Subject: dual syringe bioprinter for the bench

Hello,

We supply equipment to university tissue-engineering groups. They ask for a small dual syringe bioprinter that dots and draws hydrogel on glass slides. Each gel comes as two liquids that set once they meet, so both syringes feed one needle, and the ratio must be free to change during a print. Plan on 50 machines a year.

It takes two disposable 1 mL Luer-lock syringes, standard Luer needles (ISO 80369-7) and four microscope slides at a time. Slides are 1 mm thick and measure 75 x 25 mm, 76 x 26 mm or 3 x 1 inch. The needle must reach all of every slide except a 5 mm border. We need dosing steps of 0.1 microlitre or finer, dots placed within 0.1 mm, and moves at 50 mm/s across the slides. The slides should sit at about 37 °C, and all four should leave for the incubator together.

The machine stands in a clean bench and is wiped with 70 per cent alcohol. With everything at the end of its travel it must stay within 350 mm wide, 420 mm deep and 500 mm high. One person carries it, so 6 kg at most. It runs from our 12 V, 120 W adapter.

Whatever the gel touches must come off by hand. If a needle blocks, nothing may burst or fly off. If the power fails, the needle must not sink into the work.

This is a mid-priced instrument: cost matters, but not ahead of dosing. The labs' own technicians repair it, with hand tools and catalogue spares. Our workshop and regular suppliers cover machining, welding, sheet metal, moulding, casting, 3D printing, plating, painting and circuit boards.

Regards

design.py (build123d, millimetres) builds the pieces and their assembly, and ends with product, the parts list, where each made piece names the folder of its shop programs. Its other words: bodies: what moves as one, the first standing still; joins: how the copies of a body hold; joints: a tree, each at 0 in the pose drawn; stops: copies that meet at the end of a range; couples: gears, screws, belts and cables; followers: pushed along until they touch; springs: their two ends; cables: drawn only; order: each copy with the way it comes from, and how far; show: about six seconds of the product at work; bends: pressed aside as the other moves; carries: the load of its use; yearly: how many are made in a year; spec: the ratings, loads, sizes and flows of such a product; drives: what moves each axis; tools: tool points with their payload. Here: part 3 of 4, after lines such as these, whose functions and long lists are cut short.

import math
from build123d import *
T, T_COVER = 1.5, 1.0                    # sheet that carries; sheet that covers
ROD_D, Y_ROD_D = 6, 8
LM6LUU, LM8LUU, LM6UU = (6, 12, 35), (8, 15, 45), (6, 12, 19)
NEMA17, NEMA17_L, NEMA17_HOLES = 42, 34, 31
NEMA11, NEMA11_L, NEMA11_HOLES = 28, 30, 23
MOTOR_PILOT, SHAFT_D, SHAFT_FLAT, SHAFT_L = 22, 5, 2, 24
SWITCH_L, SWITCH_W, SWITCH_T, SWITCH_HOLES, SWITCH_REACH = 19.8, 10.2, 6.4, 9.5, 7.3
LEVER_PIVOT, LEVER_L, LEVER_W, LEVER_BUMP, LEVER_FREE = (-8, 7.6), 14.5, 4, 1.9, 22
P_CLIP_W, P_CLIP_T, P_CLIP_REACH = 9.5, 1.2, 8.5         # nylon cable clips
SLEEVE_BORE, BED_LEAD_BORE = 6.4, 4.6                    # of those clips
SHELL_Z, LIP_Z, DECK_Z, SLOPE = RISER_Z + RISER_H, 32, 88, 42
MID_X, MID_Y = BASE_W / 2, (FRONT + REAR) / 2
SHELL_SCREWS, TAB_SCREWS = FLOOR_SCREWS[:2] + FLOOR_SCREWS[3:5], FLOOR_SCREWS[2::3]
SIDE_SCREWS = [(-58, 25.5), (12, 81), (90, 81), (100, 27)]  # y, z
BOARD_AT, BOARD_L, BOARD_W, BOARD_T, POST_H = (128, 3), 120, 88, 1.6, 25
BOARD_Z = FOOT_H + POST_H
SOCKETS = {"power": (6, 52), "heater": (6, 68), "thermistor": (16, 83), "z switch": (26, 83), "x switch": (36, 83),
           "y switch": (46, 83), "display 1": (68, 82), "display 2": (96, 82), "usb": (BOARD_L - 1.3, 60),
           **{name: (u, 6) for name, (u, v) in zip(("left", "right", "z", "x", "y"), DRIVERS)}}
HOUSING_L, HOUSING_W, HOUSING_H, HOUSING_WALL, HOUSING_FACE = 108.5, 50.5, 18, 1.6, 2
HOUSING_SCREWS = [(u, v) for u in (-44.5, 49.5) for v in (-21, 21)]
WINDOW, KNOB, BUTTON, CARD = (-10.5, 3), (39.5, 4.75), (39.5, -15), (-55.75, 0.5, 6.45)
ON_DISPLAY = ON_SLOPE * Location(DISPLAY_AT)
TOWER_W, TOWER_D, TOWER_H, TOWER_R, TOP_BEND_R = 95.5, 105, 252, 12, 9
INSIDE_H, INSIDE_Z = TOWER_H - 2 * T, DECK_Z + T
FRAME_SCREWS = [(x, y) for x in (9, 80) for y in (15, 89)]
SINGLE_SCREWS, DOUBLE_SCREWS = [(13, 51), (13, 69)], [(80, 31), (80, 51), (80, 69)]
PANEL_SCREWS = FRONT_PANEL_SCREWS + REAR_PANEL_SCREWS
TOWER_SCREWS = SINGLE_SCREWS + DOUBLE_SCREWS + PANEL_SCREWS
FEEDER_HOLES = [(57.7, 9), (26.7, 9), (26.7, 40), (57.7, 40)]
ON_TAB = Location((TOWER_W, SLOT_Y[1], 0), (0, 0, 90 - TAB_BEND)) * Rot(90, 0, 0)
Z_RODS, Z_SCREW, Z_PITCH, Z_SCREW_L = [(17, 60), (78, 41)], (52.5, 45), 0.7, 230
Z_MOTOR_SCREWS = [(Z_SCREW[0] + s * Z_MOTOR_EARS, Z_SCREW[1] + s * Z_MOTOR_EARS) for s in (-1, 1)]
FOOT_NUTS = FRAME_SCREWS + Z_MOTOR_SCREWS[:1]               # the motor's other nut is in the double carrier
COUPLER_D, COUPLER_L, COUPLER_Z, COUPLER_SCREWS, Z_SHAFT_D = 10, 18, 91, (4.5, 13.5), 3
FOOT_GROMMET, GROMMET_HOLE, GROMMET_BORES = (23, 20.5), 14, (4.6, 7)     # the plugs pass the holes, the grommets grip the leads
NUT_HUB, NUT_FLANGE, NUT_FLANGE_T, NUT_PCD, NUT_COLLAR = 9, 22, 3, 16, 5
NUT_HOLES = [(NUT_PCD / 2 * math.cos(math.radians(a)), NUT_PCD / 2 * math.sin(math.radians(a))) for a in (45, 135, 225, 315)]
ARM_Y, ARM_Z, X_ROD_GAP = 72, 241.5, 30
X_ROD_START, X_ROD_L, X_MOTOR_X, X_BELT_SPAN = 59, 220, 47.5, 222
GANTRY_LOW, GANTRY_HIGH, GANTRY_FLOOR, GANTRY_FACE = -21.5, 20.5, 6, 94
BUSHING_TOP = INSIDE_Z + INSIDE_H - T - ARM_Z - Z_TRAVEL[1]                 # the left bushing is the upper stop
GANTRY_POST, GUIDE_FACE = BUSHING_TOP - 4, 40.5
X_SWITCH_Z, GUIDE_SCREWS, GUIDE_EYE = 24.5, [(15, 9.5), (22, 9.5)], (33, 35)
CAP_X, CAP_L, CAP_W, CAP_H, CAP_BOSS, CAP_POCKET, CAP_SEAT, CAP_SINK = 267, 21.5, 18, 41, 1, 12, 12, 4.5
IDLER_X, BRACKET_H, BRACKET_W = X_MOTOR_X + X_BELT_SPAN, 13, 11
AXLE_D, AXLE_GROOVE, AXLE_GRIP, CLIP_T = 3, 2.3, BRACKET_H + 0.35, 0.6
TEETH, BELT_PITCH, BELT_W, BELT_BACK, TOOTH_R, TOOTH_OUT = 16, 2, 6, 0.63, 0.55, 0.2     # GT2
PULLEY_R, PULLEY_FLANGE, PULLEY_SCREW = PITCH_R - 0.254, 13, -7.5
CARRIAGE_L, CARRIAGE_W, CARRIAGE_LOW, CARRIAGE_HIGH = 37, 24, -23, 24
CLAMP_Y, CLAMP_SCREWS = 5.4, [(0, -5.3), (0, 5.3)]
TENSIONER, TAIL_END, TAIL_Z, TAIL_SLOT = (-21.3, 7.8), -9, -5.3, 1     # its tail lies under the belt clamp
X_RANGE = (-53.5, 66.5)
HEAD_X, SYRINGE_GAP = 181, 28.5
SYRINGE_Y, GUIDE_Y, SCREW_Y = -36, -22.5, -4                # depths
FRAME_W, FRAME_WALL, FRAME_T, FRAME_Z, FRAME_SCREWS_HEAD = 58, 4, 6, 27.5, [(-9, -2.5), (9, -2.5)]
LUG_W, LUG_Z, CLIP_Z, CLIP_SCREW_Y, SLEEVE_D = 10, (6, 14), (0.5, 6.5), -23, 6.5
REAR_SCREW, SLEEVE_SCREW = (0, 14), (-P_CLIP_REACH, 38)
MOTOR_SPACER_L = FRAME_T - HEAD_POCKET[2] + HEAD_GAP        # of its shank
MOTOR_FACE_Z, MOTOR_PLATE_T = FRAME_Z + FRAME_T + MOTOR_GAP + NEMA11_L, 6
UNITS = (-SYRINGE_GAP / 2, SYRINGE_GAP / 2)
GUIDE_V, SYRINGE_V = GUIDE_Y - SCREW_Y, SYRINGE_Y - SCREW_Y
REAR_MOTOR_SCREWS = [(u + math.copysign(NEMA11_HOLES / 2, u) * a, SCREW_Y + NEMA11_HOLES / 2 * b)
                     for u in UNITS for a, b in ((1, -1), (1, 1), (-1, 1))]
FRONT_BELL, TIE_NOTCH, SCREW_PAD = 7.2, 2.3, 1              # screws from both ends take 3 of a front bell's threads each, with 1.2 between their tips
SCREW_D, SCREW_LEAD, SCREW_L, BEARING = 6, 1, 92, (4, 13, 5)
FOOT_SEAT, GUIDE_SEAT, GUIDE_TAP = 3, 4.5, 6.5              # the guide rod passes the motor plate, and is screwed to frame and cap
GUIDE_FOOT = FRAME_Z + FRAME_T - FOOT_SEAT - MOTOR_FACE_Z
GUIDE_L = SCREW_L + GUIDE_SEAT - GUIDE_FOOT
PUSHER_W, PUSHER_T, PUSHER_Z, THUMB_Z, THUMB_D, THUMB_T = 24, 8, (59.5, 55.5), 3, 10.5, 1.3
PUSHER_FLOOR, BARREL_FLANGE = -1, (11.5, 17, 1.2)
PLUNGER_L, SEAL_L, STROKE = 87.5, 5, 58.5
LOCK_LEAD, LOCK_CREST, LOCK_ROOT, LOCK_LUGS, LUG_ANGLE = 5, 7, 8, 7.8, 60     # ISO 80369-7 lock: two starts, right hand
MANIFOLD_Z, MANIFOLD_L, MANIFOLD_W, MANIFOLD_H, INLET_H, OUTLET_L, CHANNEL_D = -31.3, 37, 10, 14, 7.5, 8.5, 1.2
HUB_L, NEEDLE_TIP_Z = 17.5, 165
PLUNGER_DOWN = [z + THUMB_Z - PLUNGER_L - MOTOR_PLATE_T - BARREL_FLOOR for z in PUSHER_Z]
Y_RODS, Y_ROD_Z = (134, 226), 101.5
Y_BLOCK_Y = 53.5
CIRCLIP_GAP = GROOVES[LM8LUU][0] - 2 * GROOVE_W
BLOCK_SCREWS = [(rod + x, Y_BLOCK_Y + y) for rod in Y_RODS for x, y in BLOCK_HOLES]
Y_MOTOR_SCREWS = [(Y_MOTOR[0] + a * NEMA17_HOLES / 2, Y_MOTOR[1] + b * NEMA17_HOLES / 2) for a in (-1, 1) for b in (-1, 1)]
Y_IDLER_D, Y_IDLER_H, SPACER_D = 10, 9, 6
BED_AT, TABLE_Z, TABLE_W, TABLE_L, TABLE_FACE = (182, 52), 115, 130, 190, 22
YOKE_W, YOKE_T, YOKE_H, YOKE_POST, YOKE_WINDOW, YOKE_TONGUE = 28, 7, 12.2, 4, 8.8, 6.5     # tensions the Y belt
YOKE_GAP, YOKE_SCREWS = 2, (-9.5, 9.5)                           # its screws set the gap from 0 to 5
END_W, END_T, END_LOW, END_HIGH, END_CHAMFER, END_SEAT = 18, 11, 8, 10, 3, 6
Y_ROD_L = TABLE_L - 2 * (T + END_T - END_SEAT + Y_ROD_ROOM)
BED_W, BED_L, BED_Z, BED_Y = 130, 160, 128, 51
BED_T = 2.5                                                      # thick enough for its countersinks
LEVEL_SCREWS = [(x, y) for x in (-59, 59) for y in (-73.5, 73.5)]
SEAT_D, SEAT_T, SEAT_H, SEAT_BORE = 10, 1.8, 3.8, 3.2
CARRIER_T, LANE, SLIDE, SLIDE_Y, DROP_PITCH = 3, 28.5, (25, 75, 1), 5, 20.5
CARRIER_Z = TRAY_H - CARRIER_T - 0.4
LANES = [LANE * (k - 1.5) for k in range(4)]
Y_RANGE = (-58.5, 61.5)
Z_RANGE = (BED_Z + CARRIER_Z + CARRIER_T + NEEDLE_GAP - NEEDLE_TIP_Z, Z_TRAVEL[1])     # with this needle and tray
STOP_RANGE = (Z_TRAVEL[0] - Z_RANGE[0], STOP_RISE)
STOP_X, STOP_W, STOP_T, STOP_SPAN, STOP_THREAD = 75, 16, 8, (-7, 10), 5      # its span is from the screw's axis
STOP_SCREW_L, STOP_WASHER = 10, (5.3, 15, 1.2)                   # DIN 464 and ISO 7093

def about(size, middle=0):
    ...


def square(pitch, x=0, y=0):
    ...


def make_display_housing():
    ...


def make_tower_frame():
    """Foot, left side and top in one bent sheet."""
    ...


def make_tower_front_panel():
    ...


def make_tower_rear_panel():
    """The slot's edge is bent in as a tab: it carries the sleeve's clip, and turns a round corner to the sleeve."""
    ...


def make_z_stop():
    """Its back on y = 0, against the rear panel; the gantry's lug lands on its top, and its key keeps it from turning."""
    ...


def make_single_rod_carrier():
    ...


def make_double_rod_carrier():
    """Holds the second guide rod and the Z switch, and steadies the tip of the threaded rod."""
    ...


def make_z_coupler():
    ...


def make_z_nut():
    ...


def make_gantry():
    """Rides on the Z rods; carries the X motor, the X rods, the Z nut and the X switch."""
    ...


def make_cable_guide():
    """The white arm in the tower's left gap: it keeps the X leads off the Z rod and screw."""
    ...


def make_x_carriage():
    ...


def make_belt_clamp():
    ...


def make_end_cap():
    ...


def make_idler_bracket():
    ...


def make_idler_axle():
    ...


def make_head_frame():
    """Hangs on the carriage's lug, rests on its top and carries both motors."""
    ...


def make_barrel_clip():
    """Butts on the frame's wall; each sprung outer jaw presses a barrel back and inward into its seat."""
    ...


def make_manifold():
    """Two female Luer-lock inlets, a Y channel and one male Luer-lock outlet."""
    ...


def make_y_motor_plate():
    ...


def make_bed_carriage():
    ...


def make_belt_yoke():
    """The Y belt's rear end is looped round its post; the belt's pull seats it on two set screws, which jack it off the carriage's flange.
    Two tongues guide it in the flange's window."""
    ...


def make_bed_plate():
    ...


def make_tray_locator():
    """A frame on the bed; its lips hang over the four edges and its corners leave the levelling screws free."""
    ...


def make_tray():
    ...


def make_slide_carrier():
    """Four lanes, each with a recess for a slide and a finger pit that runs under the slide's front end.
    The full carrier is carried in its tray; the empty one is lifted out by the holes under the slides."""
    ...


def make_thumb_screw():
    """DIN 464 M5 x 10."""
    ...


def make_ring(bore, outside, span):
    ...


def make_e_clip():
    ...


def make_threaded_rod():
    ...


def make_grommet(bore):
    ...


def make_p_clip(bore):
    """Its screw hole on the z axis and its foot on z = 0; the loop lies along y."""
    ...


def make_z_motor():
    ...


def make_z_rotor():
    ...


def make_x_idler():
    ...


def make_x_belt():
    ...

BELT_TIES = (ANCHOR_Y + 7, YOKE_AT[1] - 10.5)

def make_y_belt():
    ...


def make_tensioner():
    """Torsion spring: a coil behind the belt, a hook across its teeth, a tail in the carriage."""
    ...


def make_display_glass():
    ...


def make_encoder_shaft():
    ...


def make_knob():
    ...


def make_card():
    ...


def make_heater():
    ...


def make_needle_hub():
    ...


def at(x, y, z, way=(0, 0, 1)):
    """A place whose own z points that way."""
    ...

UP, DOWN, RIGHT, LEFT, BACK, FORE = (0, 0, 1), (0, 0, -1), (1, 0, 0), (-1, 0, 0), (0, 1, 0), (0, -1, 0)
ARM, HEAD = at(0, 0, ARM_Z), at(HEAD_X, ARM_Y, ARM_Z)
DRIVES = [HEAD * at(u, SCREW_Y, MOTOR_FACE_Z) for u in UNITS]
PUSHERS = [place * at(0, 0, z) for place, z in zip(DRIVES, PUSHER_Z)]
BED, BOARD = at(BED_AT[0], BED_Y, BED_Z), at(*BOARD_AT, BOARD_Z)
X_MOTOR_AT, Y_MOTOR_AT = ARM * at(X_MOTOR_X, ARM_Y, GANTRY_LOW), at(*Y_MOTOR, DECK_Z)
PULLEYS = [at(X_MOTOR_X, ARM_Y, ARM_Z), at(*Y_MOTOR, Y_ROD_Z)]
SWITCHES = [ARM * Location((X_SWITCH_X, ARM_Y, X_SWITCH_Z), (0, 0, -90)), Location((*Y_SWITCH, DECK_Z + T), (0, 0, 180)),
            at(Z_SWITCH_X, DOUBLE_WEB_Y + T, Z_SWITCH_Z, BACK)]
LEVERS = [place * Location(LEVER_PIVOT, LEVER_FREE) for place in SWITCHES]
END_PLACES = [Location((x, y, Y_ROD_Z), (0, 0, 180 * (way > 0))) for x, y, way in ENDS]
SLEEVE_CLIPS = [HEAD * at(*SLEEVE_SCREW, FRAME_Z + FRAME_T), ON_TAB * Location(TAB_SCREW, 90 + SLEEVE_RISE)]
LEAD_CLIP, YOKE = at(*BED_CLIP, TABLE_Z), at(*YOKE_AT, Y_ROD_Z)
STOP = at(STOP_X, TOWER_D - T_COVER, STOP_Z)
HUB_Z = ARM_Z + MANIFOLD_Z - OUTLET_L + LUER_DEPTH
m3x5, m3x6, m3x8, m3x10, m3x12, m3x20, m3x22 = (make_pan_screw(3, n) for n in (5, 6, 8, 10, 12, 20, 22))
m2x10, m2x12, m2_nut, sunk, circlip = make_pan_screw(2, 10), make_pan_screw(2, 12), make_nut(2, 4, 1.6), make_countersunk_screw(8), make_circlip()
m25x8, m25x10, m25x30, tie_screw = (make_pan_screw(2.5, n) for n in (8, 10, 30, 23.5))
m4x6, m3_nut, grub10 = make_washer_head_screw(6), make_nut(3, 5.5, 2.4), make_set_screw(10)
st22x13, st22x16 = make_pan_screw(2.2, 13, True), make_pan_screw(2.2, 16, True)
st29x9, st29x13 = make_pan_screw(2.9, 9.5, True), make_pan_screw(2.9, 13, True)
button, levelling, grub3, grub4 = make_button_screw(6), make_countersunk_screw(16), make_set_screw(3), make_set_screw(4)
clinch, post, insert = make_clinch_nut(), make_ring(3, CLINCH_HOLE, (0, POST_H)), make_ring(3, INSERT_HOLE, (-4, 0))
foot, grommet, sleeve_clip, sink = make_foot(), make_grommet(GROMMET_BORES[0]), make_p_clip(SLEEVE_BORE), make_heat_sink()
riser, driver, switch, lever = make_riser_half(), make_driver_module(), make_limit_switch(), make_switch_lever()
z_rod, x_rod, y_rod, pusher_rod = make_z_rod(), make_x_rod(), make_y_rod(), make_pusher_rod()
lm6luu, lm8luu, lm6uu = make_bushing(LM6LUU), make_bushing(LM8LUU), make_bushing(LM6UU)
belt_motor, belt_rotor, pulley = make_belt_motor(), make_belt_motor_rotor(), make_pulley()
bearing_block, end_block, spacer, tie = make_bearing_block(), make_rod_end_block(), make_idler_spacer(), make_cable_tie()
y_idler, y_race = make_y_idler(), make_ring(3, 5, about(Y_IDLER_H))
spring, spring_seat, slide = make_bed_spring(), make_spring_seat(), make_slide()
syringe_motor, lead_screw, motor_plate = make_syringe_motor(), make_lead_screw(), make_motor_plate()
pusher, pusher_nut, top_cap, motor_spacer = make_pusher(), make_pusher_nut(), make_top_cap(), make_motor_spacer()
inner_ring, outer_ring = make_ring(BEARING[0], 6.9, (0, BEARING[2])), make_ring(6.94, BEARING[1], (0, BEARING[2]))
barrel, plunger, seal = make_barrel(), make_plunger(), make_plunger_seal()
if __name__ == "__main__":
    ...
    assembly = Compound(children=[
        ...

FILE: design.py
        ON_DISPLAY * make_display_glass(),  # Display glass-1
        ON_DISPLAY * at(*KNOB, 0) * make_encoder_shaft(),  # Encoder shaft-1
        ON_DISPLAY * make_display_housing(),  # Display housing-1
        *[ON_DISPLAY * at(u, v, HOUSING_H) * st22x16 for u, v in HOUSING_SCREWS],  # Housing screw
        ON_DISPLAY * at(*KNOB, 0) * make_knob(),  # Knob-1
        ON_DISPLAY * at(*CARD) * make_card(),  # Memory card-1

        at(0, 0, DECK_Z) * make_tower_frame(),  # Tower frame-1
        *[at(x, y, INSIDE_Z) * clinch for x, y in FOOT_NUTS],  # Foot nut
        at(*FOOT_GROMMET, INSIDE_Z) * make_grommet(GROMMET_BORES[1]),  # Tower grommet-1
        at(0, 0, INSIDE_Z) * make_tower_front_panel(),  # Tower front panel-1
        at(0, TOWER_D, INSIDE_Z) * make_tower_rear_panel(),  # Tower rear panel-1
        *[at(x, y, INSIDE_Z + T_COVER) * clinch for x, y in PANEL_SCREWS],  # Lower panel nut
        *[at(x, y, INSIDE_Z + INSIDE_H - T_COVER, DOWN) * clinch for x, y in PANEL_SCREWS],  # Upper panel nut
        at(0, 0, INSIDE_Z) * make_single_rod_carrier(),  # Single rod carrier-1
        at(0, 0, INSIDE_Z) * make_double_rod_carrier(),  # Double rod carrier-1
        *[at(x, y, INSIDE_Z + T) * clinch for x, y in SINGLE_SCREWS + DOUBLE_SCREWS + Z_MOTOR_SCREWS[1:]],  # Lower carrier nut
        *[at(x, y, INSIDE_Z + INSIDE_H - T, DOWN) * clinch for x, y in SINGLE_SCREWS + DOUBLE_SCREWS],  # Upper carrier nut
        *[at(x, y, DECK_Z + TOWER_H) * m3x6 for x, y in TOWER_SCREWS + FEEDER_HOLES[:1]],  # Top screw
        at(*FEEDER_HOLES[0], INSIDE_Z + INSIDE_H, DOWN) * m3_nut,  # Top nut-1
        *[at(x, y, DECK_Z - T, DOWN) * m3x6 for x, y in FRAME_SCREWS + TOWER_SCREWS],  # Deck screw
        *[at(x, y, INSIDE_Z) * z_rod for x, y in Z_RODS],  # Z rod
        at(*Z_SCREW, DECK_Z) * make_z_motor(),  # Z motor-1
        at(*Z_SCREW, DECK_Z) * Rot(0, 0, 90) * make_z_rotor(),  # Z rotor-1
        *[at(x, y, DECK_Z - 0.8, DOWN) * m3x6 for x, y in Z_MOTOR_SCREWS],  # Z motor screw
        at(*Z_SCREW, COUPLER_Z) * Rot(0, 0, 90) * make_z_coupler(),  # Z coupler-1
        *[at(Z_SCREW[0], Z_SCREW[1] + r + 3, COUPLER_Z + z, BACK) * grub3 for r, z in zip((1.2, 2), COUPLER_SCREWS)],  # Coupler screw
        at(*Z_SCREW, COUPLER_Z + COUPLER_L / 2 + Z_SCREW_L) * make_threaded_rod(),  # Z screw-1
        *[place * switch for place in SWITCHES],  # Limit switch
        *[place * lever for place in LEVERS],  # Switch lever
        *[SWITCHES[0] * at(x, 0, SWITCH_T) * st22x13 for x in about(SWITCH_HOLES)],  # X switch screw
        *[SWITCHES[1] * at(x, 0, SWITCH_T) * m2x12 for x in about(SWITCH_HOLES)],  # Y switch screw
        *[SWITCHES[2] * at(x, 0, -T, DOWN) * m2x10 for x in about(SWITCH_HOLES)],  # Z switch screw
        *[place * at(x, 0, z, way) * m2_nut for place, z, way in zip(SWITCHES[1:], (-2 * T, SWITCH_T), (DOWN, UP)) for x in about(SWITCH_HOLES)],  # Switch nut
        STOP * make_z_stop(),  # Z stop-1
        STOP * at(0, T_COVER, 0, BACK) * make_ring(*STOP_WASHER[:2], (0, STOP_WASHER[2])),  # Stop washer-1
        STOP * at(0, T_COVER + STOP_WASHER[2], 0, BACK) * make_thumb_screw(),  # Thumb screw-1
        *[place * sleeve_clip for place in SLEEVE_CLIPS],  # Sleeve clip
        LEAD_CLIP * make_p_clip(BED_LEAD_BORE),  # Lead clip-1

        SLEEVE_CLIPS[0] * at(0, 0, 2 * P_CLIP_T) * m3x12,  # Tongue screw-1
        SLEEVE_CLIPS[0] * at(0, 0, -FRAME_T, DOWN) * m3_nut,  # Tongue nut-1
        *[place * at(0, 0, 2 * P_CLIP_T) * m3x6 for place in (SLEEVE_CLIPS[1], LEAD_CLIP)],  # Cable screw
        *[place * at(0, 0, -sheet, DOWN) * clinch for place, sheet in ((SLEEVE_CLIPS[1], T_COVER), (LEAD_CLIP, T))],  # Cable nut

        ARM * make_gantry(),  # Gantry-1
        ARM * at(*Z_RODS[0], BUSHING_TOP - LM6LUU[2]) * lm6luu,  # Z bushing-1
        ARM * at(*Z_RODS[1], GANTRY_LOW) * lm6luu,  # Z bushing-2
        ARM * at(*Z_SCREW, GANTRY_HIGH) * make_z_nut(),  # Z nut-1
        *[ARM * at(*Z_SCREW, GANTRY_HIGH) * at(x, y, NUT_FLANGE_T) * st29x13 for x, y in NUT_HOLES],  # Z nut screw
        ARM * make_cable_guide(),  # Cable guide-1
        *[ARM * at(x, GUIDE_FACE, z, FORE) * st29x9 for x, z in GUIDE_SCREWS],  # Guide screw
        *[place * belt_motor for place in (X_MOTOR_AT * Rot(0, 0, 90), Y_MOTOR_AT)],  # Belt motor
        *[place * belt_rotor for place in (X_MOTOR_AT, Y_MOTOR_AT)],  # Belt rotor
        *[place * pulley for place in PULLEYS],  # Pulley
        *[place * at(SHAFT_FLAT + 4, 0, PULLEY_SCREW, RIGHT) * grub4 for place in PULLEYS],  # Pulley screw
        *[X_MOTOR_AT * at(x, y, GANTRY_FLOOR) * m3x10 for x, y in square(NEMA17_HOLES)],  # X motor screw
        *[ARM * at(X_ROD_START, ARM_Y, z, RIGHT) * x_rod for z in about(X_ROD_GAP)],  # X rod
        ARM * at(CAP_X, ARM_Y, 0) * make_end_cap(),  # End cap-1
        ARM * at(IDLER_X, ARM_Y, 0) * make_idler_bracket(),  # Idler bracket-1
        ARM * at(CAP_X + CAP_POCKET - T, ARM_Y, 0, LEFT) * clinch,  # Bracket nut-1
        ARM * at(CAP_X + CAP_L - CAP_SINK, ARM_Y, 0, RIGHT) * m3x8,  # Bracket screw-1
        ARM * at(IDLER_X, ARM_Y, -BRACKET_H / 2) * make_idler_axle(),  # Idler axle-1
        ARM * at(IDLER_X, ARM_Y, AXLE_GRIP - BRACKET_H / 2) * make_e_clip(),  # Axle clip-1
        ARM * at(IDLER_X, ARM_Y, 0) * make_x_idler(),  # X idler-1
        ARM * at(IDLER_X, ARM_Y, 0) * make_ring(AXLE_D, 5, about(BRACKET_H - 2 * T - 0.2)),  # X idler race-1
        PULLEYS[0] * make_x_belt(),  # X belt-1

        HEAD * make_x_carriage(),  # X carriage-1
        *[HEAD * at(-LM6LUU[2] / 2, 0, z, RIGHT) * lm6luu for z in about(X_ROD_GAP)],  # X bushing
        *[HEAD * at(x, -CARRIAGE_W / 2, z, FORE) * insert for x, z in FRAME_SCREWS_HEAD],  # Carriage insert
        HEAD * at(*REAR_SCREW, FRAME_Z) * insert,  # Carriage insert-3
        HEAD * make_belt_clamp(),  # Belt clamp-1
        *[HEAD * at(x, CARRIAGE_W / 2, z, BACK) * st22x13 for x, z in CLAMP_SCREWS],  # Clamp screw
        HEAD * at(*TENSIONER, 0) * make_tensioner(),  # Belt tensioner-1
        HEAD * make_head_frame(),  # Head frame-1
        *[HEAD * at(x, -CARRIAGE_W / 2 - FRAME_WALL, z, FORE) * m3x8 for x, z in FRAME_SCREWS_HEAD],  # Frame screw
        HEAD * at(*REAR_SCREW, FRAME_Z + FRAME_T) * m3x10,  # Rear frame screw-1
        HEAD * make_barrel_clip(),  # Barrel clip-1
        HEAD * at(0, CLIP_SCREW_Y, CLIP_Z[1]) * st22x13,  # Clip screw-1
        *[place * syringe_motor for place in DRIVES],  # Syringe motor
        *[place * lead_screw for place in DRIVES],  # Lead screw
        *[place * at(-math.copysign(NEMA11_HOLES / 2, u), -NEMA11_HOLES / 2, TIE_NOTCH - NEMA11_L, DOWN) * tie_screw for place, u in zip(DRIVES, UNITS)],  # Tie screw
        *[HEAD * at(x, y, FRAME_Z + FRAME_T) * motor_spacer for x, y in REAR_MOTOR_SCREWS],  # Motor spacer
        *[HEAD * at(x, y, FRAME_Z + FRAME_T - MOTOR_SPACER_L, DOWN) * m25x30 for x, y in REAR_MOTOR_SCREWS],  # Motor foot screw
        *[place * motor_plate for place in DRIVES],  # Motor plate
        *[place * at(x, y, MOTOR_PLATE_T + SCREW_PAD) * m25x10 for place in DRIVES for x, y in square(NEMA11_HOLES)],  # Motor plate screw
        *[place * at(0, GUIDE_V, GUIDE_FOOT) * pusher_rod for place in DRIVES],  # Pusher rod
        *[place * at(0, GUIDE_V, z, way) * sunk for place in DRIVES for z, way in ((FRAME_Z - MOTOR_FACE_Z, DOWN), (SCREW_L + PUSHER_T, UP))],  # Pusher rod screw
        *[place * pusher for place in PUSHERS],  # Pusher
        *[place * at(0, GUIDE_V, PUSHER_FLOOR) * lm6uu for place in PUSHERS],  # Pusher bushing
        *[place * at(0, 0, PUSHER_T) * pusher_nut for place in PUSHERS],  # Pusher nut
        *[place * at(x, y, 2.5, DOWN) * m25x8 for place in PUSHERS for x, y in NUT_HOLES],  # Pusher screw
        *[place * at(0, 0, SCREW_L) * top_cap for place in DRIVES],  # Top cap
        *[place * at(0, 0, SCREW_L) * inner_ring for place in DRIVES],  # Bearing inner ring
        *[place * at(0, 0, SCREW_L) * outer_ring for place in DRIVES],  # Bearing outer ring
        *[place * at(0, SYRINGE_V, MOTOR_PLATE_T) * barrel for place in DRIVES],  # Syringe barrel
        *[place * at(0, SYRINGE_V, THUMB_Z) * plunger for place in PUSHERS],  # Plunger
        *[place * at(0, SYRINGE_V, THUMB_Z - PLUNGER_L) * seal for place in PUSHERS],  # Plunger seal
        HEAD * at(0, SYRINGE_Y, MANIFOLD_Z) * make_manifold(),  # Manifold-1
        at(HEAD_X, ARM_Y + SYRINGE_Y, HUB_Z) * make_needle_hub(),  # Needle hub-1
        at(HEAD_X, ARM_Y + SYRINGE_Y, NEEDLE_TIP_Z) * make_ring(0.42, 0.7, (0, HUB_Z - 12 - NEEDLE_TIP_Z)),  # Needle-1

        Y_MOTOR_AT * make_y_motor_plate(),  # Y motor plate-1
        *[at(x, y, DECK_Z + T) * m3x5 for x, y in Y_MOTOR_SCREWS[:2]],  # Y motor screw
        *[at(x, y, DECK_Z + T) * spacer for x, y in Y_MOTOR_SCREWS[2:]],  # Idler spacer
        *[at(x, y, Y_ROD_Z) * y_idler for x, y in Y_MOTOR_SCREWS[2:]],  # Y idler
        *[at(x, y, Y_ROD_Z) * y_race for x, y in Y_MOTOR_SCREWS[2:]],  # Y idler race
        *[at(x, y, Y_ROD_Z + Y_IDLER_H / 2) * m3x22 for x, y in Y_MOTOR_SCREWS[2:]],  # Idler screw
        *[at(x, Y_BLOCK_Y, DECK_Z + T) * bearing_block for x in Y_RODS],  # Bearing block
        *[at(x, Y_BLOCK_Y - LM8LUU[2] / 2, Y_ROD_Z, BACK) * lm8luu for x in Y_RODS],  # Y bushing
        *[at(x, y, Y_ROD_Z, BACK) * circlip for x in Y_RODS for y in about(CIRCLIP_GAP + 1, Y_BLOCK_Y - 0.5)],  # Circlip
        *[at(x, y, DECK_Z - T, DOWN) * m3x10 for x, y in BLOCK_SCREWS],  # Block screw
        *[at(x, BED_AT[1] - Y_ROD_L / 2, Y_ROD_Z, BACK) * y_rod for x in Y_RODS],  # Y rod
        *[place * end_block for place in END_PLACES],  # Rod end block
        *[place * at(0, END_T - END_SEAT / 2, -Y_ROD_D / 2 - 4, DOWN) * grub4 for place in END_PLACES],  # Rod screw
        *[place * at(0, -T, 0, FORE) * m4x6 for place in END_PLACES],  # Flange screw
        at(*BED_AT, TABLE_Z) * make_bed_carriage(),  # Bed carriage-1
        *[BED * at(x, y, TABLE_Z - T - BED_Z, DOWN) * clinch for x, y in LEVEL_SCREWS],  # Levelling nut
        PULLEYS[1] * make_y_belt(),  # Y belt-1
        *[at(Y_MOTOR_SCREWS[2][0] + Y_IDLER_D / 2 + 0.01, y, Y_ROD_Z) * tie for y in BELT_TIES],  # Cable tie
        YOKE * make_belt_yoke(),  # Belt yoke-1
        *[YOKE * at(x, -YOKE_T / 2, 0, FORE) * insert for x in YOKE_SCREWS],  # Yoke insert
        *[YOKE * at(x, 10 - YOKE_GAP - YOKE_T / 2, 0, BACK) * grub10 for x in YOKE_SCREWS],  # Yoke screw
        *[BED * at(x, y, TABLE_Z - BED_Z) * spring_seat for x, y in LEVEL_SCREWS],  # Spring seat
        *[BED * at(x, y, -BED_T, DOWN) * spring_seat for x, y in LEVEL_SCREWS],  # Spring seat
        *[BED * at(x, y, TABLE_Z + SEAT_T - BED_Z) * spring for x, y in LEVEL_SCREWS],  # Bed spring
        BED * make_bed_plate(),  # Bed plate-1
        BED * at(0, 0, -BED_T) * make_heater(),  # Bed heater-1
        *[BED * at(x, y, 0) * levelling for x, y in LEVEL_SCREWS],  # Levelling screw
        BED * make_tray_locator(),  # Tray locator-1
        BED * make_tray(),  # Tray-1
        BED * at(0, 0, CARRIER_Z) * make_slide_carrier(),  # Slide carrier-1
        *[BED * at(x, SLIDE_Y, CARRIER_Z + CARRIER_T - SLIDE[2]) * slide for x in LANES],  # Slide
    ])


# ================================================================ product
def c(name, *numbers):
    """Names of copies: one, or the first to the last."""
    first, last = (numbers[0], numbers[-1]) if numbers else (1, 1)
    return [f"{name}-{k}" for k in range(first, last + 1)]


def made(name, material, finish, **more):
    return {name: {"folder": name.lower().replace(" ", "_"), "material": material, "finish": finish, **more}}


def bought(what, *names, **more):
    return {name: {"bought": what, **more} for name in names}


def thread(d, pitch, start, end, male=False):
    return {"male": male, "d": d, "pitch": pitch, "from": list(start), "to": list(end)}


def joined(how, these, those):
    those = those if len(those) == len(these) else [those[k * len(those) // len(these)] for k in range(len(these))]
    return [[a, b, how] for a, b in zip(these, those)]


def put(copies, way=UP, travel=30, **more):
    return {"put": copies, "from": list(way), "travel": travel, **more}


def group(name, *steps):
    return {"group": name, "steps": list(steps)}


def first(copies):
    return {"put": copies}


def slide_joint(name, on, moves, point, axis, span, **more):
    return {"name": name, "type": "slide", "on": on, "moves": moves, "at": list(point), "axis": list(axis), "range": list(span), **more}


def spindle(name, on, point, axis=UP, **more):
    return {"name": name, "type": "hinge", "on": on, "moves": name, "at": list(point), "axis": list(axis), **more}


STEEL, BLACK, WHITE = "steel DC01", "#232325 paint", "#ecece8 plastic"
NYLON, CLEAR, SHAFT = "#1c1c1e plastic", "clear", "hardened shaft steel"
NORMAL = (0, -math.sin(math.radians(SLOPE)), math.cos(math.radians(SLOPE)))
OFF_TAB = ON_TAB.z_axis.direction
SIDES = ("left", "right")
BELT_MOTOR = "stepper motor NEMA 17 x 34, 1.3 A, 0.24 N m"
SYRINGE_MOTOR = "stepper motor NEMA 11 x 30, 0.67 A, 0.06 N m, with M6 x 1 lead screw"
Z_MOTOR = "can-stack stepper motor 42 mm, 48 steps, 0.5 A, 0.05 N m"
DISPLAY = "display module Mini 12864, 5 V, with encoder, button and SD socket"
SYRINGE, NEEDLE = "syringe 1 mL Luer lock", "dispensing needle 22G x 25, Luer lock"
LIMIT = "micro switch 20 mm with simulated roller lever, 5 A"
IDLER_16, IDLER_10 = "GT2 idler 16 teeth on ball bearings, bore 3", "plain belt idler 10 mm on ball bearings, bore 3"

pieces = {
    **made("Base shell", STEEL, BLACK), **made("Left side plate", STEEL, BLACK), **made("Right side plate", STEEL, BLACK),
    **made("Bottom cover", STEEL, BLACK), **made("Tower frame", STEEL, BLACK), **made("Tower front panel", STEEL, BLACK),
    **made("Tower rear panel", STEEL, BLACK), **made("Bed carriage", STEEL, BLACK),
    **made("Single rod carrier", STEEL, BLACK), **made("Double rod carrier", STEEL, BLACK),
    **made("Y motor plate", STEEL, "zinc steel"), **made("Idler bracket", STEEL, "zinc steel"),
    **made("Bed plate", "aluminium 5052-H32", "aluminium"),
    **made("Riser half", "PETG", WHITE), **made("Display plate", "PETG", WHITE), **made("Display housing", "PETG", WHITE),
    **made("Tray locator", "PETG", WHITE), **made("Tray", "PETG", WHITE), **made("Slide carrier", "resin", "#9a8cb4 plastic"),
    **made("Gantry", "PA12", NYLON), **made("X carriage", "PA12", NYLON), **made("Belt clamp", "PA12", NYLON),
    **made("End cap", "PA12", NYLON), **made("Belt yoke", "PA12", NYLON), **made("Cable guide", "PA12", WHITE),
    **made("Head frame", "resin", CLEAR), **made("Barrel clip", "resin", CLEAR), **made("Motor plate", "resin", CLEAR),
    **made("Pusher", "resin", CLEAR), **made("Top cap", "resin", CLEAR),
    **made("Manifold", "resin", CLEAR),
    **made("X rod", SHAFT, "chrome"), **made("Y rod", SHAFT, "chrome"), **made("Z rod", SHAFT, "chrome"),
    **made("Pusher rod", SHAFT, "chrome", threads=[thread(3, 0.5, (0, 0, a), (0, 0, b)) for a, b in ((0, GUIDE_TAP), (GUIDE_L, GUIDE_L - GUIDE_TAP))]),
    **made("Z coupler", "brass C360", "brass", threads=[thread(3, 0.5, (1.5, 0, z), (COUPLER_D / 2, 0, z)) for z in COUPLER_SCREWS]),
    **made("Z nut", "brass C360", "brass"), **made("Pusher nut", "brass C360", "nickel"), **made("Idler spacer", "brass C360", "brass"),
    **made("Idler axle", "stainless steel 303", "stainless steel"), **made("Spring seat", "acetal (POM)", "#a8a8a2 plastic"),
    **made("Bed spring", "stainless steel 304", "stainless steel"),
    **made("Bearing block", "aluminium 6061-T6", "aluminium"), **made("Rod end block", "aluminium 6061-T6", "aluminium"),
    **made("Z stop", "aluminium 6061-T6", "aluminium"), **made("Motor spacer", "stainless steel 303", "stainless steel"),
    **made("Heat sink", "aluminium 6063-T6", "aluminium"), **made("Controller board", "FR4", "green"),

    **bought("ISO7045 M3x6", "Side screw", "Board screw", "Top screw", "Deck screw", "Z motor screw", "Cable screw"),
    **bought("ISO7045 M3x5", "Y motor screw"), **bought("ISO7045 M3x12", "Tongue screw"), **bought("ISO7045 M2.5x30", "Motor foot screw"),
    **bought("ISO7045 M3x8", "Bracket screw", "Frame screw"), **bought("ISO7045 M3x10", "X motor screw", "Block screw", "Rear frame screw"),
    **bought("ISO7045 M3x20", "Floor screw"), **bought("ISO7045 M3x22", "Idler screw"),
    **bought("washer head screw M4 x 6, cross recess", "Flange screw", material="steel", finish="nickel", threads=[thread(4, 0.7, (0, 0, 0), (0, 0, -6), True)]),
    **bought("knurled thumb screw DIN 464 M5 x 10", "Thumb screw", material="stainless steel", finish="stainless steel",
             threads=[thread(STOP_THREAD, 0.8, (0, 0, 0), (0, 0, -STOP_SCREW_L), True)]),
    **bought("large washer ISO 7093 M5", "Stop washer", material="stainless steel", finish="stainless steel"),
    **bought("ISO7045 M2x10", "Z switch screw"), **bought("ISO7045 M2x12", "Y switch screw"), **bought("ISO4032 M2", "Switch nut"),
    **bought("ISO10642 M3x8", "Pusher rod screw", finish="stainless steel"), **bought("ISO7045 M2.5x8", "Pusher screw"),
    # the motor plates' screws bear on resin: 0.1 N m (15 MPa under the head), with threadlocker
    **bought("ISO7045 M2.5x10", "Motor plate screw"), **bought("ISO7380 M3x6", "Display plate screw", finish="stainless steel"),
    **bought("ISO10642 M3x16", "Levelling screw", finish="stainless steel"),
    **bought("ISO4026 M3x3", "Coupler screw"), **bought("ISO4026 M3x4", "Pulley screw", "Rod screw"), **bought("ISO4026 M3x10", "Yoke screw"),
    **bought("TAPPING 2.2x13", "X switch screw", "Clamp screw", "Clip screw"),
    **bought("TAPPING 2.2x16", "Housing screw"), **bought("TAPPING 2.9x9.5", "Guide screw"), **bought("TAPPING 2.9x13", "Z nut screw"),
    **bought("CLINCH M3", "Shell nut", "Floor nut", "Display nut", "Side nut", "Foot nut", "Lower panel nut", "Upper panel nut",
             "Lower carrier nut", "Upper carrier nut", "Bracket nut", "Levelling nut", "Cable nut"),
    **bought(f"STANDOFF M3x{POST_H}", "Board post"), **bought("circlip DIN 471, 15 x 1", "Circlip", material="spring steel", finish="blackened steel"),
    **bought("INSERT M3x4", "Carriage insert", "Yoke insert"), **bought("ISO4032 M3", "Top nut", "Tongue nut"), **bought("ISO4035 M8x1", "Jack nut"),
    **bought("DIN6799 2.3", "Axle clip"), **bought(f"ROD M4x{Z_SCREW_L}", "Z screw"), **bought("FOOT 12x4", "Foot"),
    **bought("BEARING 624", "Bearing inner ring", "Bearing outer ring"),
    **bought("SWITCH rocker", "Power switch"),
    **bought("DC jack 5.5 x 2.1 for panels, 12 V 10 A", "Power jack", material="brass", finish="nickel", threads=[thread(8, 1, (0, 0, 0), (0, 0, -8), True)]),
    **bought("slit grommet 4.6 x 14 for 1.5 sheet", "Grommet", material="rubber", finish="black rubber"),
    **bought("slit grommet 7 x 14 for 1.5 sheet", "Tower grommet", material="rubber", finish="black rubber"),
    **bought("nylon P-clip for 6.5 mm cable, M3", "Sleeve clip", material="PA6", finish=NYLON),
    **bought("nylon P-clip for 4.8 mm cable, M3", "Lead clip", material="PA6", finish=NYLON),
    **bought("linear ball bushing LM6LUU", "Z bushing", "X bushing", material="steel", finish="steel", grams=16),
    **bought("linear ball bushing LM8LUU", "Y bushing", material="steel", finish="steel", grams=31),
    **bought("linear ball bushing LM6UU", "Pusher bushing", material="steel", finish="steel", grams=8),
    **bought(BELT_MOTOR, "Belt motor", material="steel", finish="#202022 paint", grams=165,
             threads=[thread(3, 0.5, (x, y, 0), (x, y, -5.5)) for x, y in square(NEMA17_HOLES)]),
    **bought(BELT_MOTOR, "Belt rotor", material="steel", finish="steel", grams=55),
    **bought(SYRINGE_MOTOR, "Syringe motor", material="steel", finish="#161618 paint", grams=85,
             threads=[thread(2.5, 0.45, (x, y, 0), (x, y, -FRONT_BELL)) for x, y in square(NEMA11_HOLES)]),
    # three of a motor's four tie screws give way to longer ones that also pass through the spacers in the head frame
    **bought(SYRINGE_MOTOR, "Tie screw", material="steel", finish="zinc steel", threads=[thread(2.5, 0.45, (0, 0, 0), (0, 0, -23.5), True)]),
    **bought(SYRINGE_MOTOR, "Lead screw", material="stainless steel", finish="stainless steel", grams=40,
             threads=[thread(SCREW_D, SCREW_LEAD, (0, 0, SCREW_L - 0.5), (0, 0, 3), True)]),
    **bought(Z_MOTOR, "Z motor", material="steel", finish="zinc steel", grams=85),
    **bought(Z_MOTOR, "Z rotor", material="steel", finish="steel", grams=25),
    **bought("GT2 pulley 16 teeth, bore 5", "Pulley", material="aluminium", finish="aluminium",
             threads=[thread(3, 0.5, (PULLEY_FLANGE / 2, 0, PULLEY_SCREW), (SHAFT_FLAT, 0, PULLEY_SCREW))]),
    **bought(IDLER_16, "X idler", material="acetal (POM)", finish=NYLON), **bought(IDLER_16, "X idler race", material="steel", finish="steel"),
    **bought(IDLER_10, "Y idler", material="aluminium", finish="aluminium"), **bought(IDLER_10, "Y idler race", material="steel", finish="steel"),
    **bought("GT2 timing belt 6 mm, 476 long", "X belt", material="rubber", finish="black rubber"),
    **bought("GT2 timing belt 6 mm, 274 long", "Y belt", material="rubber", finish="black rubber"),
    **bought("cable tie 2.5 mm", "Cable tie", material="PA6", finish=NYLON),
    **bought("belt tension spring for 6 mm belt", "Belt tensioner", material="spring steel", finish="steel", flexible=True),
    **bought(LIMIT, "Limit switch", material="plastic", finish=NYLON, grams=2),
    **bought(LIMIT, "Switch lever", material="stainless spring steel 301", finish="stainless steel"),
    **bought("stepper driver module A4988, 8 to 35 V, 1.5 A, in its sockets", "Driver module", material="FR4", finish="#8c1c1c plastic", grams=3),
    **bought("stepper driver chip A4988, 5 x 5", "Driver chip", material="plastic", finish=NYLON),
    **bought(DISPLAY, "Display board", material="FR4", finish=NYLON, grams=28),
    **bought(DISPLAY, "Display glass", material="glass", finish="#12121f plastic", grams=14),
    **bought(DISPLAY, "Encoder shaft", material="aluminium", finish="aluminium"),
    **bought("control knob 24 mm for a 6 mm D shaft", "Knob", material="ABS", finish="#242224 plastic"),
    **bought("SD memory card", "Memory card", material="ABS", finish="#2c2c2c plastic"),
    **bought("self-adhesive foil heater 12 V 48 W with 100k thermistor and 77 C thermal fuse", "Bed heater", material="plastic", finish="#b06a1c plastic"),
    **bought(SYRINGE, "Syringe barrel", material="PP", finish=CLEAR), **bought(SYRINGE, "Plunger", material="PP", finish="#1420b4 plastic"),
    **bought(SYRINGE, "Plunger seal", material="silicone", finish="black rubber"),
    **bought(NEEDLE, "Needle hub", material="PP", finish="#1e74b8 plastic"),
    **bought(NEEDLE, "Needle", material="stainless steel", finish="stainless steel"),
    **bought("microscope slide 75 x 25 x 1", "Slide", material="glass", finish="#8f82b0 plastic", prop=True),
}

bodies = {
    "frame": c("Base shell"),
    "arm": c("Gantry") + c("Z bushing", 1, 2) + c("Z nut") + c("Z nut screw", 1, 4) + c("Cable guide") + c("Guide screw", 1, 2)
    + c("Belt motor") + c("X motor screw", 1, 4) + c("X rod", 1, 2) + c("End cap") + c("Idler bracket") + c("Bracket screw")
    + c("Idler axle") + c("Axle clip") + c("X idler race") + c("X belt") + c("Limit switch") + c("X switch screw", 1, 2) + c("Bracket nut"),
    "head": c("X carriage") + c("X bushing", 1, 2) + c("Carriage insert", 1, 3) + c("Belt clamp") + c("Clamp screw", 1, 2) + c("Belt tensioner")
    + c("Head frame") + c("Frame screw", 1, 2) + c("Barrel clip") + c("Clip screw") + c("Syringe motor", 1, 2) + c("Motor foot screw", 1, 6)
    + c("Motor plate", 1, 2) + c("Motor plate screw", 1, 8) + c("Pusher rod", 1, 2) + c("Top cap", 1, 2) + c("Bearing outer ring", 1, 2)
    + c("Syringe barrel", 1, 2) + c("Manifold") + c("Needle hub") + c("Needle") + c("Rear frame screw") + c("Pusher rod screw", 1, 4)
    + c("Tie screw", 1, 2) + c("Motor spacer", 1, 6) + c("Sleeve clip") + c("Tongue screw") + c("Tongue nut"),
    "bed": c("Bed carriage") + c("Y rod", 1, 2) + c("Rod end block", 1, 4) + c("Rod screw", 1, 4) + c("Flange screw", 1, 4) + c("Y belt")
    + c("Cable tie", 1, 2) + c("Spring seat", 1, 8) + c("Bed spring", 1, 4) + c("Bed plate") + c("Bed heater") + c("Levelling screw", 1, 4)
    + c("Tray locator") + c("Tray") + c("Slide carrier") + c("Slide", 1, 4) + c("Levelling nut", 1, 4)
    + c("Belt yoke") + c("Yoke insert", 1, 2) + c("Yoke screw", 1, 2) + c("Lead clip") + c("Cable screw", 2) + c("Cable nut", 2),
    **{f"{side} pusher": c("Pusher", k) + c("Pusher bushing", k) + c("Pusher nut", k) + c("Pusher screw", 4 * k - 3, 4 * k)
       + c("Plunger", k) + c("Plunger seal", k) for k, side in enumerate(SIDES, 1)},
    **{f"{side} screw": c("Lead screw", k) + c("Bearing inner ring", k) for k, side in enumerate(SIDES, 1)},
    **{f"{axis} rotor": c("Belt rotor", k) + c("Pulley", k) + c("Pulley screw", k) for k, axis in enumerate("xy", 1)},
    "z rotor": c("Z rotor") + c("Z coupler") + c("Coupler screw", 1, 2) + c("Z screw"),
    "x idler": c("X idler"), "front y idler": c("Y idler", 1), "rear y idler": c("Y idler", 2),
    **{f"{axis} lever": c("Switch lever", k) for k, axis in enumerate("xyz", 1)},
    "z stop": c("Z stop") + c("Stop washer") + c("Thumb screw"),
    "knob": c("Knob") + c("Encoder shaft"), "card": c("Memory card"),
}

joins = [
    *joined("press", c("Shell nut", 1, 8) + c("Floor nut", 1, 4) + c("Display nut", 1, 4), c("Base shell")),
    *joined("press", c("Foot nut", 1, 5), c("Tower frame")), *joined("press", c("Levelling nut", 1, 4), c("Bed carriage")),
    *joined("press", c("Lower carrier nut", 1, 2) + c("Upper carrier nut", 1, 2), c("Single rod carrier")),
    *joined("press", c("Lower carrier nut", 3, 6) + c("Upper carrier nut", 3, 5), c("Double rod carrier")),
    *joined("press", c("Bracket nut"), c("Idler bracket")), *joined("press", c("Yoke insert", 1, 2), c("Belt yoke")),
    *joined("press", c("Cable nut", 1, 2), c("Tower rear panel") + c("Bed carriage")),
    *joined("press", c("Side nut", 1, 2), c("Left side plate") + c("Right side plate")),
    *joined("press", c("Lower panel nut", 1, 6), c("Tower front panel") + c("Tower rear panel")),
    *joined("press", c("Upper panel nut", 1, 6), c("Tower front panel") + c("Tower rear panel")),
    *joined("press", c("Board post", 1, 4), c("Bottom cover")), *joined("glue", c("Foot", 1, 4), c("Bottom cover")),
    # the syringes' two driver chips are soldered; of the modules only the sockets are: each pulls out of them, with its own sink on thermal tape
    *joined("solder", c("Driver chip", 1, 2) + c("Driver module", 1, 3), c("Controller board")),
    *joined("glue", c("Heat sink", 1, 3), c("Driver module", 1, 3)),
    *joined("snap", c("Power switch"), c("Base shell")), *joined("press", c("Knob"), c("Encoder shaft")),
    *joined("press", c("Z bushing", 1, 2) + c("X rod", 1, 2), c("Gantry")), *joined("press", c("X rod", 1, 2), c("End cap")),
    *joined("press", c("X bushing", 1, 2) + c("Carriage insert", 1, 3), c("X carriage")),
    *joined("snap", c("Circlip", 1, 4), c("Y bushing", 1, 2)), *joined("press", c("Pusher bushing", 1, 2), c("Pusher", 1, 2)),
    *joined("press", c("Bearing outer ring", 1, 2), c("Top cap", 1, 2)), *joined("press", c("Bearing inner ring", 1, 2), c("Lead screw", 1, 2)),
    *joined("glue", c("Motor spacer", 1, 6), c("Head frame")),
    *joined("snap", c("Syringe barrel", 1, 2), c("Barrel clip")), *joined("snap", c("Syringe barrel", 1, 2), c("Motor plate", 1, 2)),
    *joined("press", c("Syringe barrel", 1, 2) + c("Needle hub"), c("Manifold")),
    *joined("press", c("Spring seat", 1, 8), c("Bed spring", 1, 4) * 2), *joined("tie", c("Cable tie", 1, 2), c("Y belt")),
    *joined("glue", c("Bed heater"), c("Bed plate")), *joined("rests", c("Tray locator") + c("Tray"), c("Bed plate")),
    *joined("rests", c("Slide carrier"), c("Tray")), *joined("rests", c("Slide", 1, 4), c("Slide carrier")),
]

joints = [
    slide_joint("y", "frame", "bed", (sum(Y_RODS) / 2, Y_BLOCK_Y, Y_ROD_Z), BACK, Y_RANGE),
    slide_joint("z", "frame", "arm", (*Z_SCREW, ARM_Z), UP, Z_RANGE),
    slide_joint("z stop", "frame", "z stop", STOP.position, UP, STOP_RANGE, holds_by=["Z stop-1", "Tower rear panel-1"]),
    slide_joint("x", "arm", "head", (HEAD_X, ARM_Y, ARM_Z), RIGHT, X_RANGE),
    *[slide_joint(f"{side} plunger", "head", f"{side} pusher", (place * at(0, GUIDE_V, 0)).position, UP, (-down, STROKE - down))
      for side, place, down in zip(SIDES, PUSHERS, PLUNGER_DOWN)],
    *[spindle(f"{side} screw", "head", place.position) for side, place in zip(SIDES, DRIVES)],
    spindle("x rotor", "arm", PULLEYS[0].position), spindle("x idler", "arm", (IDLER_X, ARM_Y, ARM_Z)),
    spindle("y rotor", "frame", PULLEYS[1].position), spindle("z rotor", "frame", (*Z_SCREW, DECK_Z)),
    *[spindle(f"{end} y idler", "frame", (x, y, Y_ROD_Z)) for end, (x, y) in zip(("front", "rear"), Y_MOTOR_SCREWS[2:])],
    spindle("knob", "frame", (ON_DISPLAY * at(*KNOB, HOUSING_H)).position, NORMAL, holds_by=["Encoder shaft-1", "Display board-1"]),
    *[spindle(f"{axis} lever", body, place.position, place.z_axis.direction, range=[-LEVER_FREE - 1, 0])
      for axis, body, place in zip("xyz", ("arm", "frame", "frame"), LEVERS)],
    slide_joint("card", "frame", "card", (ON_DISPLAY * at(*CARD)).position, LEFT, (0, 20), loose=True),
]

PER_MM = 360 / (TEETH * BELT_PITCH)     # degrees of a belt motor for one millimetre
couples = [
    {"follows": "x rotor", "drive": "x", "ratio": -PER_MM, "between": ["Pulley-1", "X carriage-1"], "belt": "X belt-1"},
    {"follows": "x idler", "drive": "x rotor", "between": ["X idler-1", "Pulley-1"], "belt": "X belt-1"},
    {"follows": "y rotor", "drive": "y", "ratio": -PER_MM, "between": ["Pulley-2", "Bed carriage-1"], "belt": "Y belt-1"},
    # the Y idlers run on the belt's back and so turn against the pulley; the belt itself is not crossed
    *[{"follows": f"{end} y idler", "drive": "y rotor", "between": [f"Y idler-{k}", "Pulley-2"], "belt": "Y belt-1", "crossed": True}
      for k, end in enumerate(("front", "rear"), 1)],
    {"follows": "z rotor", "drive": "z", "ratio": -360 / Z_PITCH, "between": ["Z screw-1", "Z nut-1"]},
    *[{"follows": f"{side} screw", "drive": f"{side} plunger", "ratio": -360 / SCREW_LEAD, "between": [f"Lead screw-{k}", f"Pusher nut-{k}"]}
      for k, side in enumerate(SIDES, 1)],
]


def syringe_drive(k):
    return [group(f"pusher {k}", first(c("Pusher", k)), put(c("Pusher bushing", k)), put(c("Pusher nut", k)), put(c("Pusher screw", 4 * k - 3, 4 * k), DOWN)),
            group(f"cap {k}", first(c("Top cap", k)), put(c("Bearing outer ring", k) + c("Bearing inner ring", k), DOWN)),
            group(f"drive {k}", first(c("Syringe motor", k) + c("Lead screw", k) + c("Tie screw", k)), put(c("Motor plate", k), UP, 110),
                  put(c("Motor plate screw", 4 * k - 3, 4 * k)), put(c("Pusher rod", k), UP, 50),
                  put([f"@pusher {k}"], UP, 60), put([f"@cap {k}"]), put(c("Pusher rod screw", 2 * k)))]


def panel(name, k, *more):
    return group(name, first(c(f"Tower {name}")), put(c("Lower panel nut", k, k + 2), UP, 4), put(c("Upper panel nut", k, k + 2), DOWN, 4), *more)


def from_below(copies, lift, y):
    """In through the shell's open floor, and along y to its hole."""
    return {"put": copies, "path": [list(lift), [0, MID_Y - y, 0], [0, 0, -DECK_Z]]}


def belt_motor_steps(axis, k):
    return group(f"{axis} motor", first(c("Belt motor", k) + c("Belt rotor", k)), put(c("Pulley", k)), put(c("Pulley screw", k), RIGHT, 10))

# Each lead is laid before the cover over it goes on, and is plugged through the shell's open sides once the floor is in;
# the steps list only the solid pieces
order = [
    first(c("Base shell")),
    *[from_below(c("Shell nut", k), (4 if k <= 4 else -4, 0, 0), y) for k, (y, z) in enumerate(SIDE_SCREWS * 2, 1)],
    *[from_below(c("Floor nut", k), (0, 0, 4), y) for k, (x, y) in enumerate(SHELL_SCREWS, 1)],
    put(c("Display nut", 1, 4), [-v for v in NORMAL], 4),
    {"put": c("Grommet", 1, 2), "in_place": "opened"},      # each grommet is opened at its slit, laid round its leads and pushed into its hole
    # Y axis
    put(c("Y motor plate")),
    *[group(f"block {k}", first(c("Bearing block", k)), put(c("Y bushing", k), FORE, 45), put(c("Circlip", 2 * k - 1), FORE, 10),
            put(c("Circlip", 2 * k), BACK, 10)) for k in (1, 2)],
    put(["@block 1"]), put(["@block 2"]), put(c("Block screw", 1, 8), DOWN, 90),
    belt_motor_steps("y", 2), put(["@y motor"], DOWN, 95), put(c("Y motor screw", 1, 2)), put(c("Idler spacer", 1, 2)),
    *[put(c("Y idler", k) + c("Y idler race", k)) for k in (1, 2)], put(c("Idler screw", 1, 2)),
    put(c("Limit switch", 2) + c("Switch lever", 2)), put(c("Y switch screw", 1, 2)), put(c("Switch nut", 1, 2), DOWN, 90),
    # arm
    belt_motor_steps("x", 1),
    group("carriage", first(c("X carriage")), put(c("X bushing", 1, 2), LEFT, 40), put(c("Carriage insert", 1, 2), FORE), put(c("Carriage insert", 3))),
    group("idler", first(c("Idler bracket")), put(c("Bracket nut"), LEFT), put(c("X idler") + c("X idler race"), LEFT), put(c("Idler axle"), DOWN),
          put(c("Axle clip"), LEFT, 10)),
    group("end cap", first(c("End cap")), put(["@idler"], LEFT), put(c("Bracket screw"), RIGHT)),
    group("single carrier", first(c("Single rod carrier")), put(c("Lower carrier nut", 1, 2), UP, 4), put(c("Upper carrier nut", 1, 2), DOWN, 4)),
    group("double carrier", first(c("Double rod carrier")), put(c("Lower carrier nut", 3, 6), UP, 4), put(c("Upper carrier nut", 3, 5), DOWN, 4)),
    group("arm", first(c("Gantry")), put(c("Z bushing", 1), UP, 40), put(c("Z bushing", 2), DOWN, 40), put(c("Z nut")), put(c("Z nut screw", 1, 4)),
          put(["@x motor"], DOWN), put(c("X motor screw", 1, 4), UP, 50), put(c("Cable guide"), FORE), put(c("Guide screw", 1, 2), FORE),
          put(c("Limit switch") + c("Switch lever")), put(c("X switch screw", 1, 2)), put(c("X rod", 1, 2), RIGHT, 40),
          put(["@carriage"], RIGHT, 130), put(["@end cap"], RIGHT), put(c("Belt tensioner"), BACK), {"put": c("X belt"), "in_place": "threaded"},
          put(c("Belt clamp"), BACK), put(c("Clamp screw", 1, 2), BACK),
          put(["@single carrier"], LEFT), put(c("Z rod", 1), UP, 255), put(["@double carrier"], FORE, 60), put(c("Z rod", 2), UP, 255),
          put(c("Z screw"), DOWN, 250)),
    # tower: its rods are set parallel, its drive is coupled and its switch is set to trip 1 mm under the upper stop in full view; the panels go on last
    group("tower", first(c("Tower frame")), put(c("Foot nut", 1, 5), UP, 4), {"put": c("Tower grommet"), "in_place": "opened"},
          put(c("Top screw", 12)), put(c("Top nut"), DOWN, 10), put(["@arm"], RIGHT, 120), put(c("Top screw", 1, 5))),
    put(["@tower"], UP, 60), put(c("Deck screw", 1, 9), DOWN, 90),
    group("z drive", first(c("Z motor") + c("Z rotor")), put(c("Z coupler")), put(c("Coupler screw", 1), BACK, 10)),
    put(["@z drive"], DOWN, 110), put(c("Z motor screw", 1, 2), DOWN, 90), put(c("Coupler screw", 2), BACK, 10),
    put(c("Limit switch", 3) + c("Switch lever", 3), RIGHT, 40), put(c("Z switch screw", 1, 2), FORE),
    *[{"put": c("Switch nut", k), "path": [[0, 3, 0], [40, 0, 0]]} for k in (3, 4)],
    panel("front panel", 1),
    panel("rear panel", 4, put(c("Cable nut"), -OFF_TAB, 4), put(c("Sleeve clip", 2), OFF_TAB, 10), put(c("Cable screw"), OFF_TAB, 10),
          put(c("Z stop"), FORE, 50), put(c("Stop washer"), BACK), put(c("Thumb screw"), BACK)),
    put(["@front panel"], FORE, 70), put(["@rear panel"], BACK, 50), put(c("Top screw", 6, 11)), put(c("Deck screw", 10, 15), DOWN, 90),
    # display
    put(c("Display plate"), NORMAL), put(c("Display plate screw", 1, 4), NORMAL),
    put(c("Display board") + c("Display glass") + c("Encoder shaft"), NORMAL), put(c("Display housing"), NORMAL),
    put(c("Housing screw", 1, 4), NORMAL), put(c("Knob"), NORMAL),
    # bed: the flange screws draw the end blocks to the carriage, and only then are the rods locked in them
    put(c("Y rod", 1, 2), BACK, 130), put(c("Rod end block", 1, 2), FORE, 15), put(c("Rod end block", 3, 4), BACK, 15),
    group("bed carriage", first(c("Bed carriage")), put(c("Levelling nut", 1, 4) + c("Cable nut", 2), DOWN)),
    put(["@bed carriage"]), put(c("Flange screw", 1, 2), FORE), put(c("Flange screw", 3, 4), BACK), put(c("Rod screw", 1, 4), DOWN, 6),
    group("yoke", first(c("Belt yoke")), put(c("Yoke insert", 1, 2), FORE), put(c("Yoke screw", 1, 2), BACK)), put(["@yoke"], BACK),
    {"put": c("Y belt"), "in_place": "threaded"}, {"put": c("Cable tie", 1, 2), "in_place": "tied"},
    *[group(f"spring {k}", first(c("Bed spring", k)), put(c("Spring seat", k), DOWN), put(c("Spring seat", k + 4))) for k in range(1, 5)],
    *[put([f"@spring {k}"]) for k in range(1, 5)],
    group("bed plate", first(c("Bed plate")), put(c("Bed heater"), DOWN)), put(["@bed plate"]), put(c("Levelling screw", 1, 4)),
    put(c("Lead clip")), put(c("Cable screw", 2)),
    # supply, floor and sides
    put(c("Power switch") + c("Power jack"), BACK), put(c("Jack nut"), FORE, 15),
    group("controller", first(c("Controller board")), put(c("Driver chip", 1, 2)), put(c("Driver module", 1, 3)), put(c("Heat sink", 1, 3))),
    group("floor", first(c("Bottom cover")), put(c("Board post", 1, 4), DOWN), put(c("Foot", 1, 4), DOWN), put(c("Riser half", 1)), put(c("Riser half", 2)),
          put(["@controller"]), put(c("Board screw", 1, 4))),
    put(["@floor"], DOWN, 60), put(c("Floor screw", 1, 2) + c("Floor screw", 4, 5), DOWN),
    *[group(f"{side} side", first(c(f"{side.title()} side plate")), put(c("Side nut", k))) for k, side in enumerate(SIDES, 1)],
    put(["@left side"], LEFT), put(["@right side"], RIGHT), put(c("Side screw", 1, 4), LEFT), put(c("Side screw", 5, 8), RIGHT),
    put(c("Floor screw", 3) + c("Floor screw", 6), DOWN),
    # head
    *syringe_drive(1), *syringe_drive(2),
    group("head", first(c("Head frame")), put(c("Motor spacer", 1, 6)), put(c("Barrel clip"), FORE), put(c("Clip screw")),
          put(["@drive 1"]), put(c("Motor foot screw", 1, 3), DOWN, 45), put(["@drive 2"]), put(c("Motor foot screw", 4, 6), DOWN, 45),
          {"put": c("Pusher rod screw", 1) + c("Pusher rod screw", 3), "path": [[0, 0, -10], [0, -30, 0]]},
          put(c("Sleeve clip")), put(c("Tongue screw")), put(c("Tongue nut"), DOWN)),
    {"put": ["@head"], "path": [[0, -4, 0], [0, 0, 60]]}, put(c("Frame screw", 1, 2), FORE), put(c("Rear frame screw"), UP, 140),
    # loading, with the arm at its home: needle and filled syringes are screwed onto the manifold, and all four snap in together
    put(c("Tray locator"), UP, 20), put(c("Tray"), UP, 20), put(c("Slide carrier"), UP, 20), put(c("Slide", 1, 4), UP, 10),
    group("syringes", first(c("Needle hub") + c("Needle")),
          put(c("Manifold"), UP, 7.5, lead=LOCK_LEAD, at=[HEAD_X, ARM_Y + SYRINGE_Y, ARM_Z]),
          *[put(c("Syringe barrel", k) + c("Plunger", k) + c("Plunger seal", k), UP, 7.5, lead=LOCK_LEAD, at=[HEAD_X + u, ARM_Y + SYRINGE_Y, ARM_Z])
            for k, u in enumerate(UNITS, 1)]),
    put(["@syringes"], FORE), put(c("Memory card"), LEFT),
]


def lead(d, colour, *points):
    return {"d": d, "finish": f"{colour} rubber", "through": [[body, list(point), list(way)] for body, point, way in points]}


def on(body, *points):
    return [(body, point, way) for point, way in points]


def plug(socket, offset=0):
    """Down into one of the controller's keyed sockets."""
    x, y = BOARD_AT[0] + SOCKETS[socket][0] + offset, BOARD_AT[1] + SOCKETS[socket][1]
    return on("frame", ((x, y, BOARD_Z + BOARD_T + 7), DOWN))


def over(socket, z, way):
    """The point from which a lead that runs that way bends down into a socket."""
    x, y = BOARD_AT[0] + SOCKETS[socket][0], BOARD_AT[1] + SOCKETS[socket][1]
    reach = z - BOARD_Z - BOARD_T - 7
    return on("frame", ((x - way[0] * reach, y - way[1] * reach, z), way)) + plug(socket)


def through_foot(r, angle):
    """Down through the tower's grommet, so far from its middle."""
    x, y = FOOT_GROMMET[0] + r * math.cos(math.radians(angle)), FOOT_GROMMET[1] + r * math.sin(math.radians(angle))
    return on("frame", ((x, y, INSIDE_Z + 2), DOWN), ((x, y, DECK_Z - 2), DOWN))


def through_clip(body, place, bore, dx):
    """Through a P-clip's loop, so far from its middle."""
    return on(body, *[((place * at(P_CLIP_REACH + dx, y, bore / 2 + P_CLIP_T)).position, place.y_axis.direction) for y in about(P_CLIP_W)])


def sleeve_way(dx):
    """Clipped to the head and to the tower, with 280 mm between for a span of 250 at most. Nothing slides: a nylon rod in the sleeve
    keeps the spare length in a bow behind the arm, away from the tray"""
    return through_clip("head", SLEEVE_CLIPS[0], SLEEVE_BORE, dx) + on("head", ((176 + dx, 186, 230), (-0.3, 0.05, -1))) \
        + on("frame", ((133, 148, 159 + dx), (-0.45, -0.8, -0.38))) + through_clip("frame", SLEEVE_CLIPS[1], SLEEVE_BORE, dx)


def syringe_lead(side, u, dx, x, z, angle):
    socket = (HEAD_X + u, ARM_Y + SCREW_Y + NEMA11 / 2 + 5, ARM_Z + MOTOR_FACE_Z - NEMA11_L + 3.75)
    return lead(2.6, "black", *on("head", (socket, BACK)), *sleeve_way(dx),
                *on("frame", ((74, 68 + dx, 104), (-0.6, -0.2, -0.8)), ((58, 65 + dx, 98), LEFT), ((42, 65 + dx, 98), LEFT), ((x, 49, 101), FORE), ((x, 34, 102.5), FORE)),
                *through_foot(2.2, angle), *on("frame", ((x + 22, 9, z), RIGHT)), *over(side, z, RIGHT))


def arm_way(dx, x, y):
    """Up through the guide's eye, over in a loop, and down the tower's front corner."""
    eye = GUIDE_EYE[0] + dx
    return on("arm", ((eye, GUIDE_EYE[1], ARM_Z + 2), UP), ((eye, GUIDE_EYE[1], ARM_Z + 36), UP),
              (((eye + x) / 2, (GUIDE_EYE[1] + y) / 2, ARM_Z + 47 + dx), (x - eye, y - GUIDE_EYE[1], 0)), ((x, y, ARM_Z + 36), DOWN)) \
        + on("frame", ((x, y, DECK_Z + 30), DOWN))
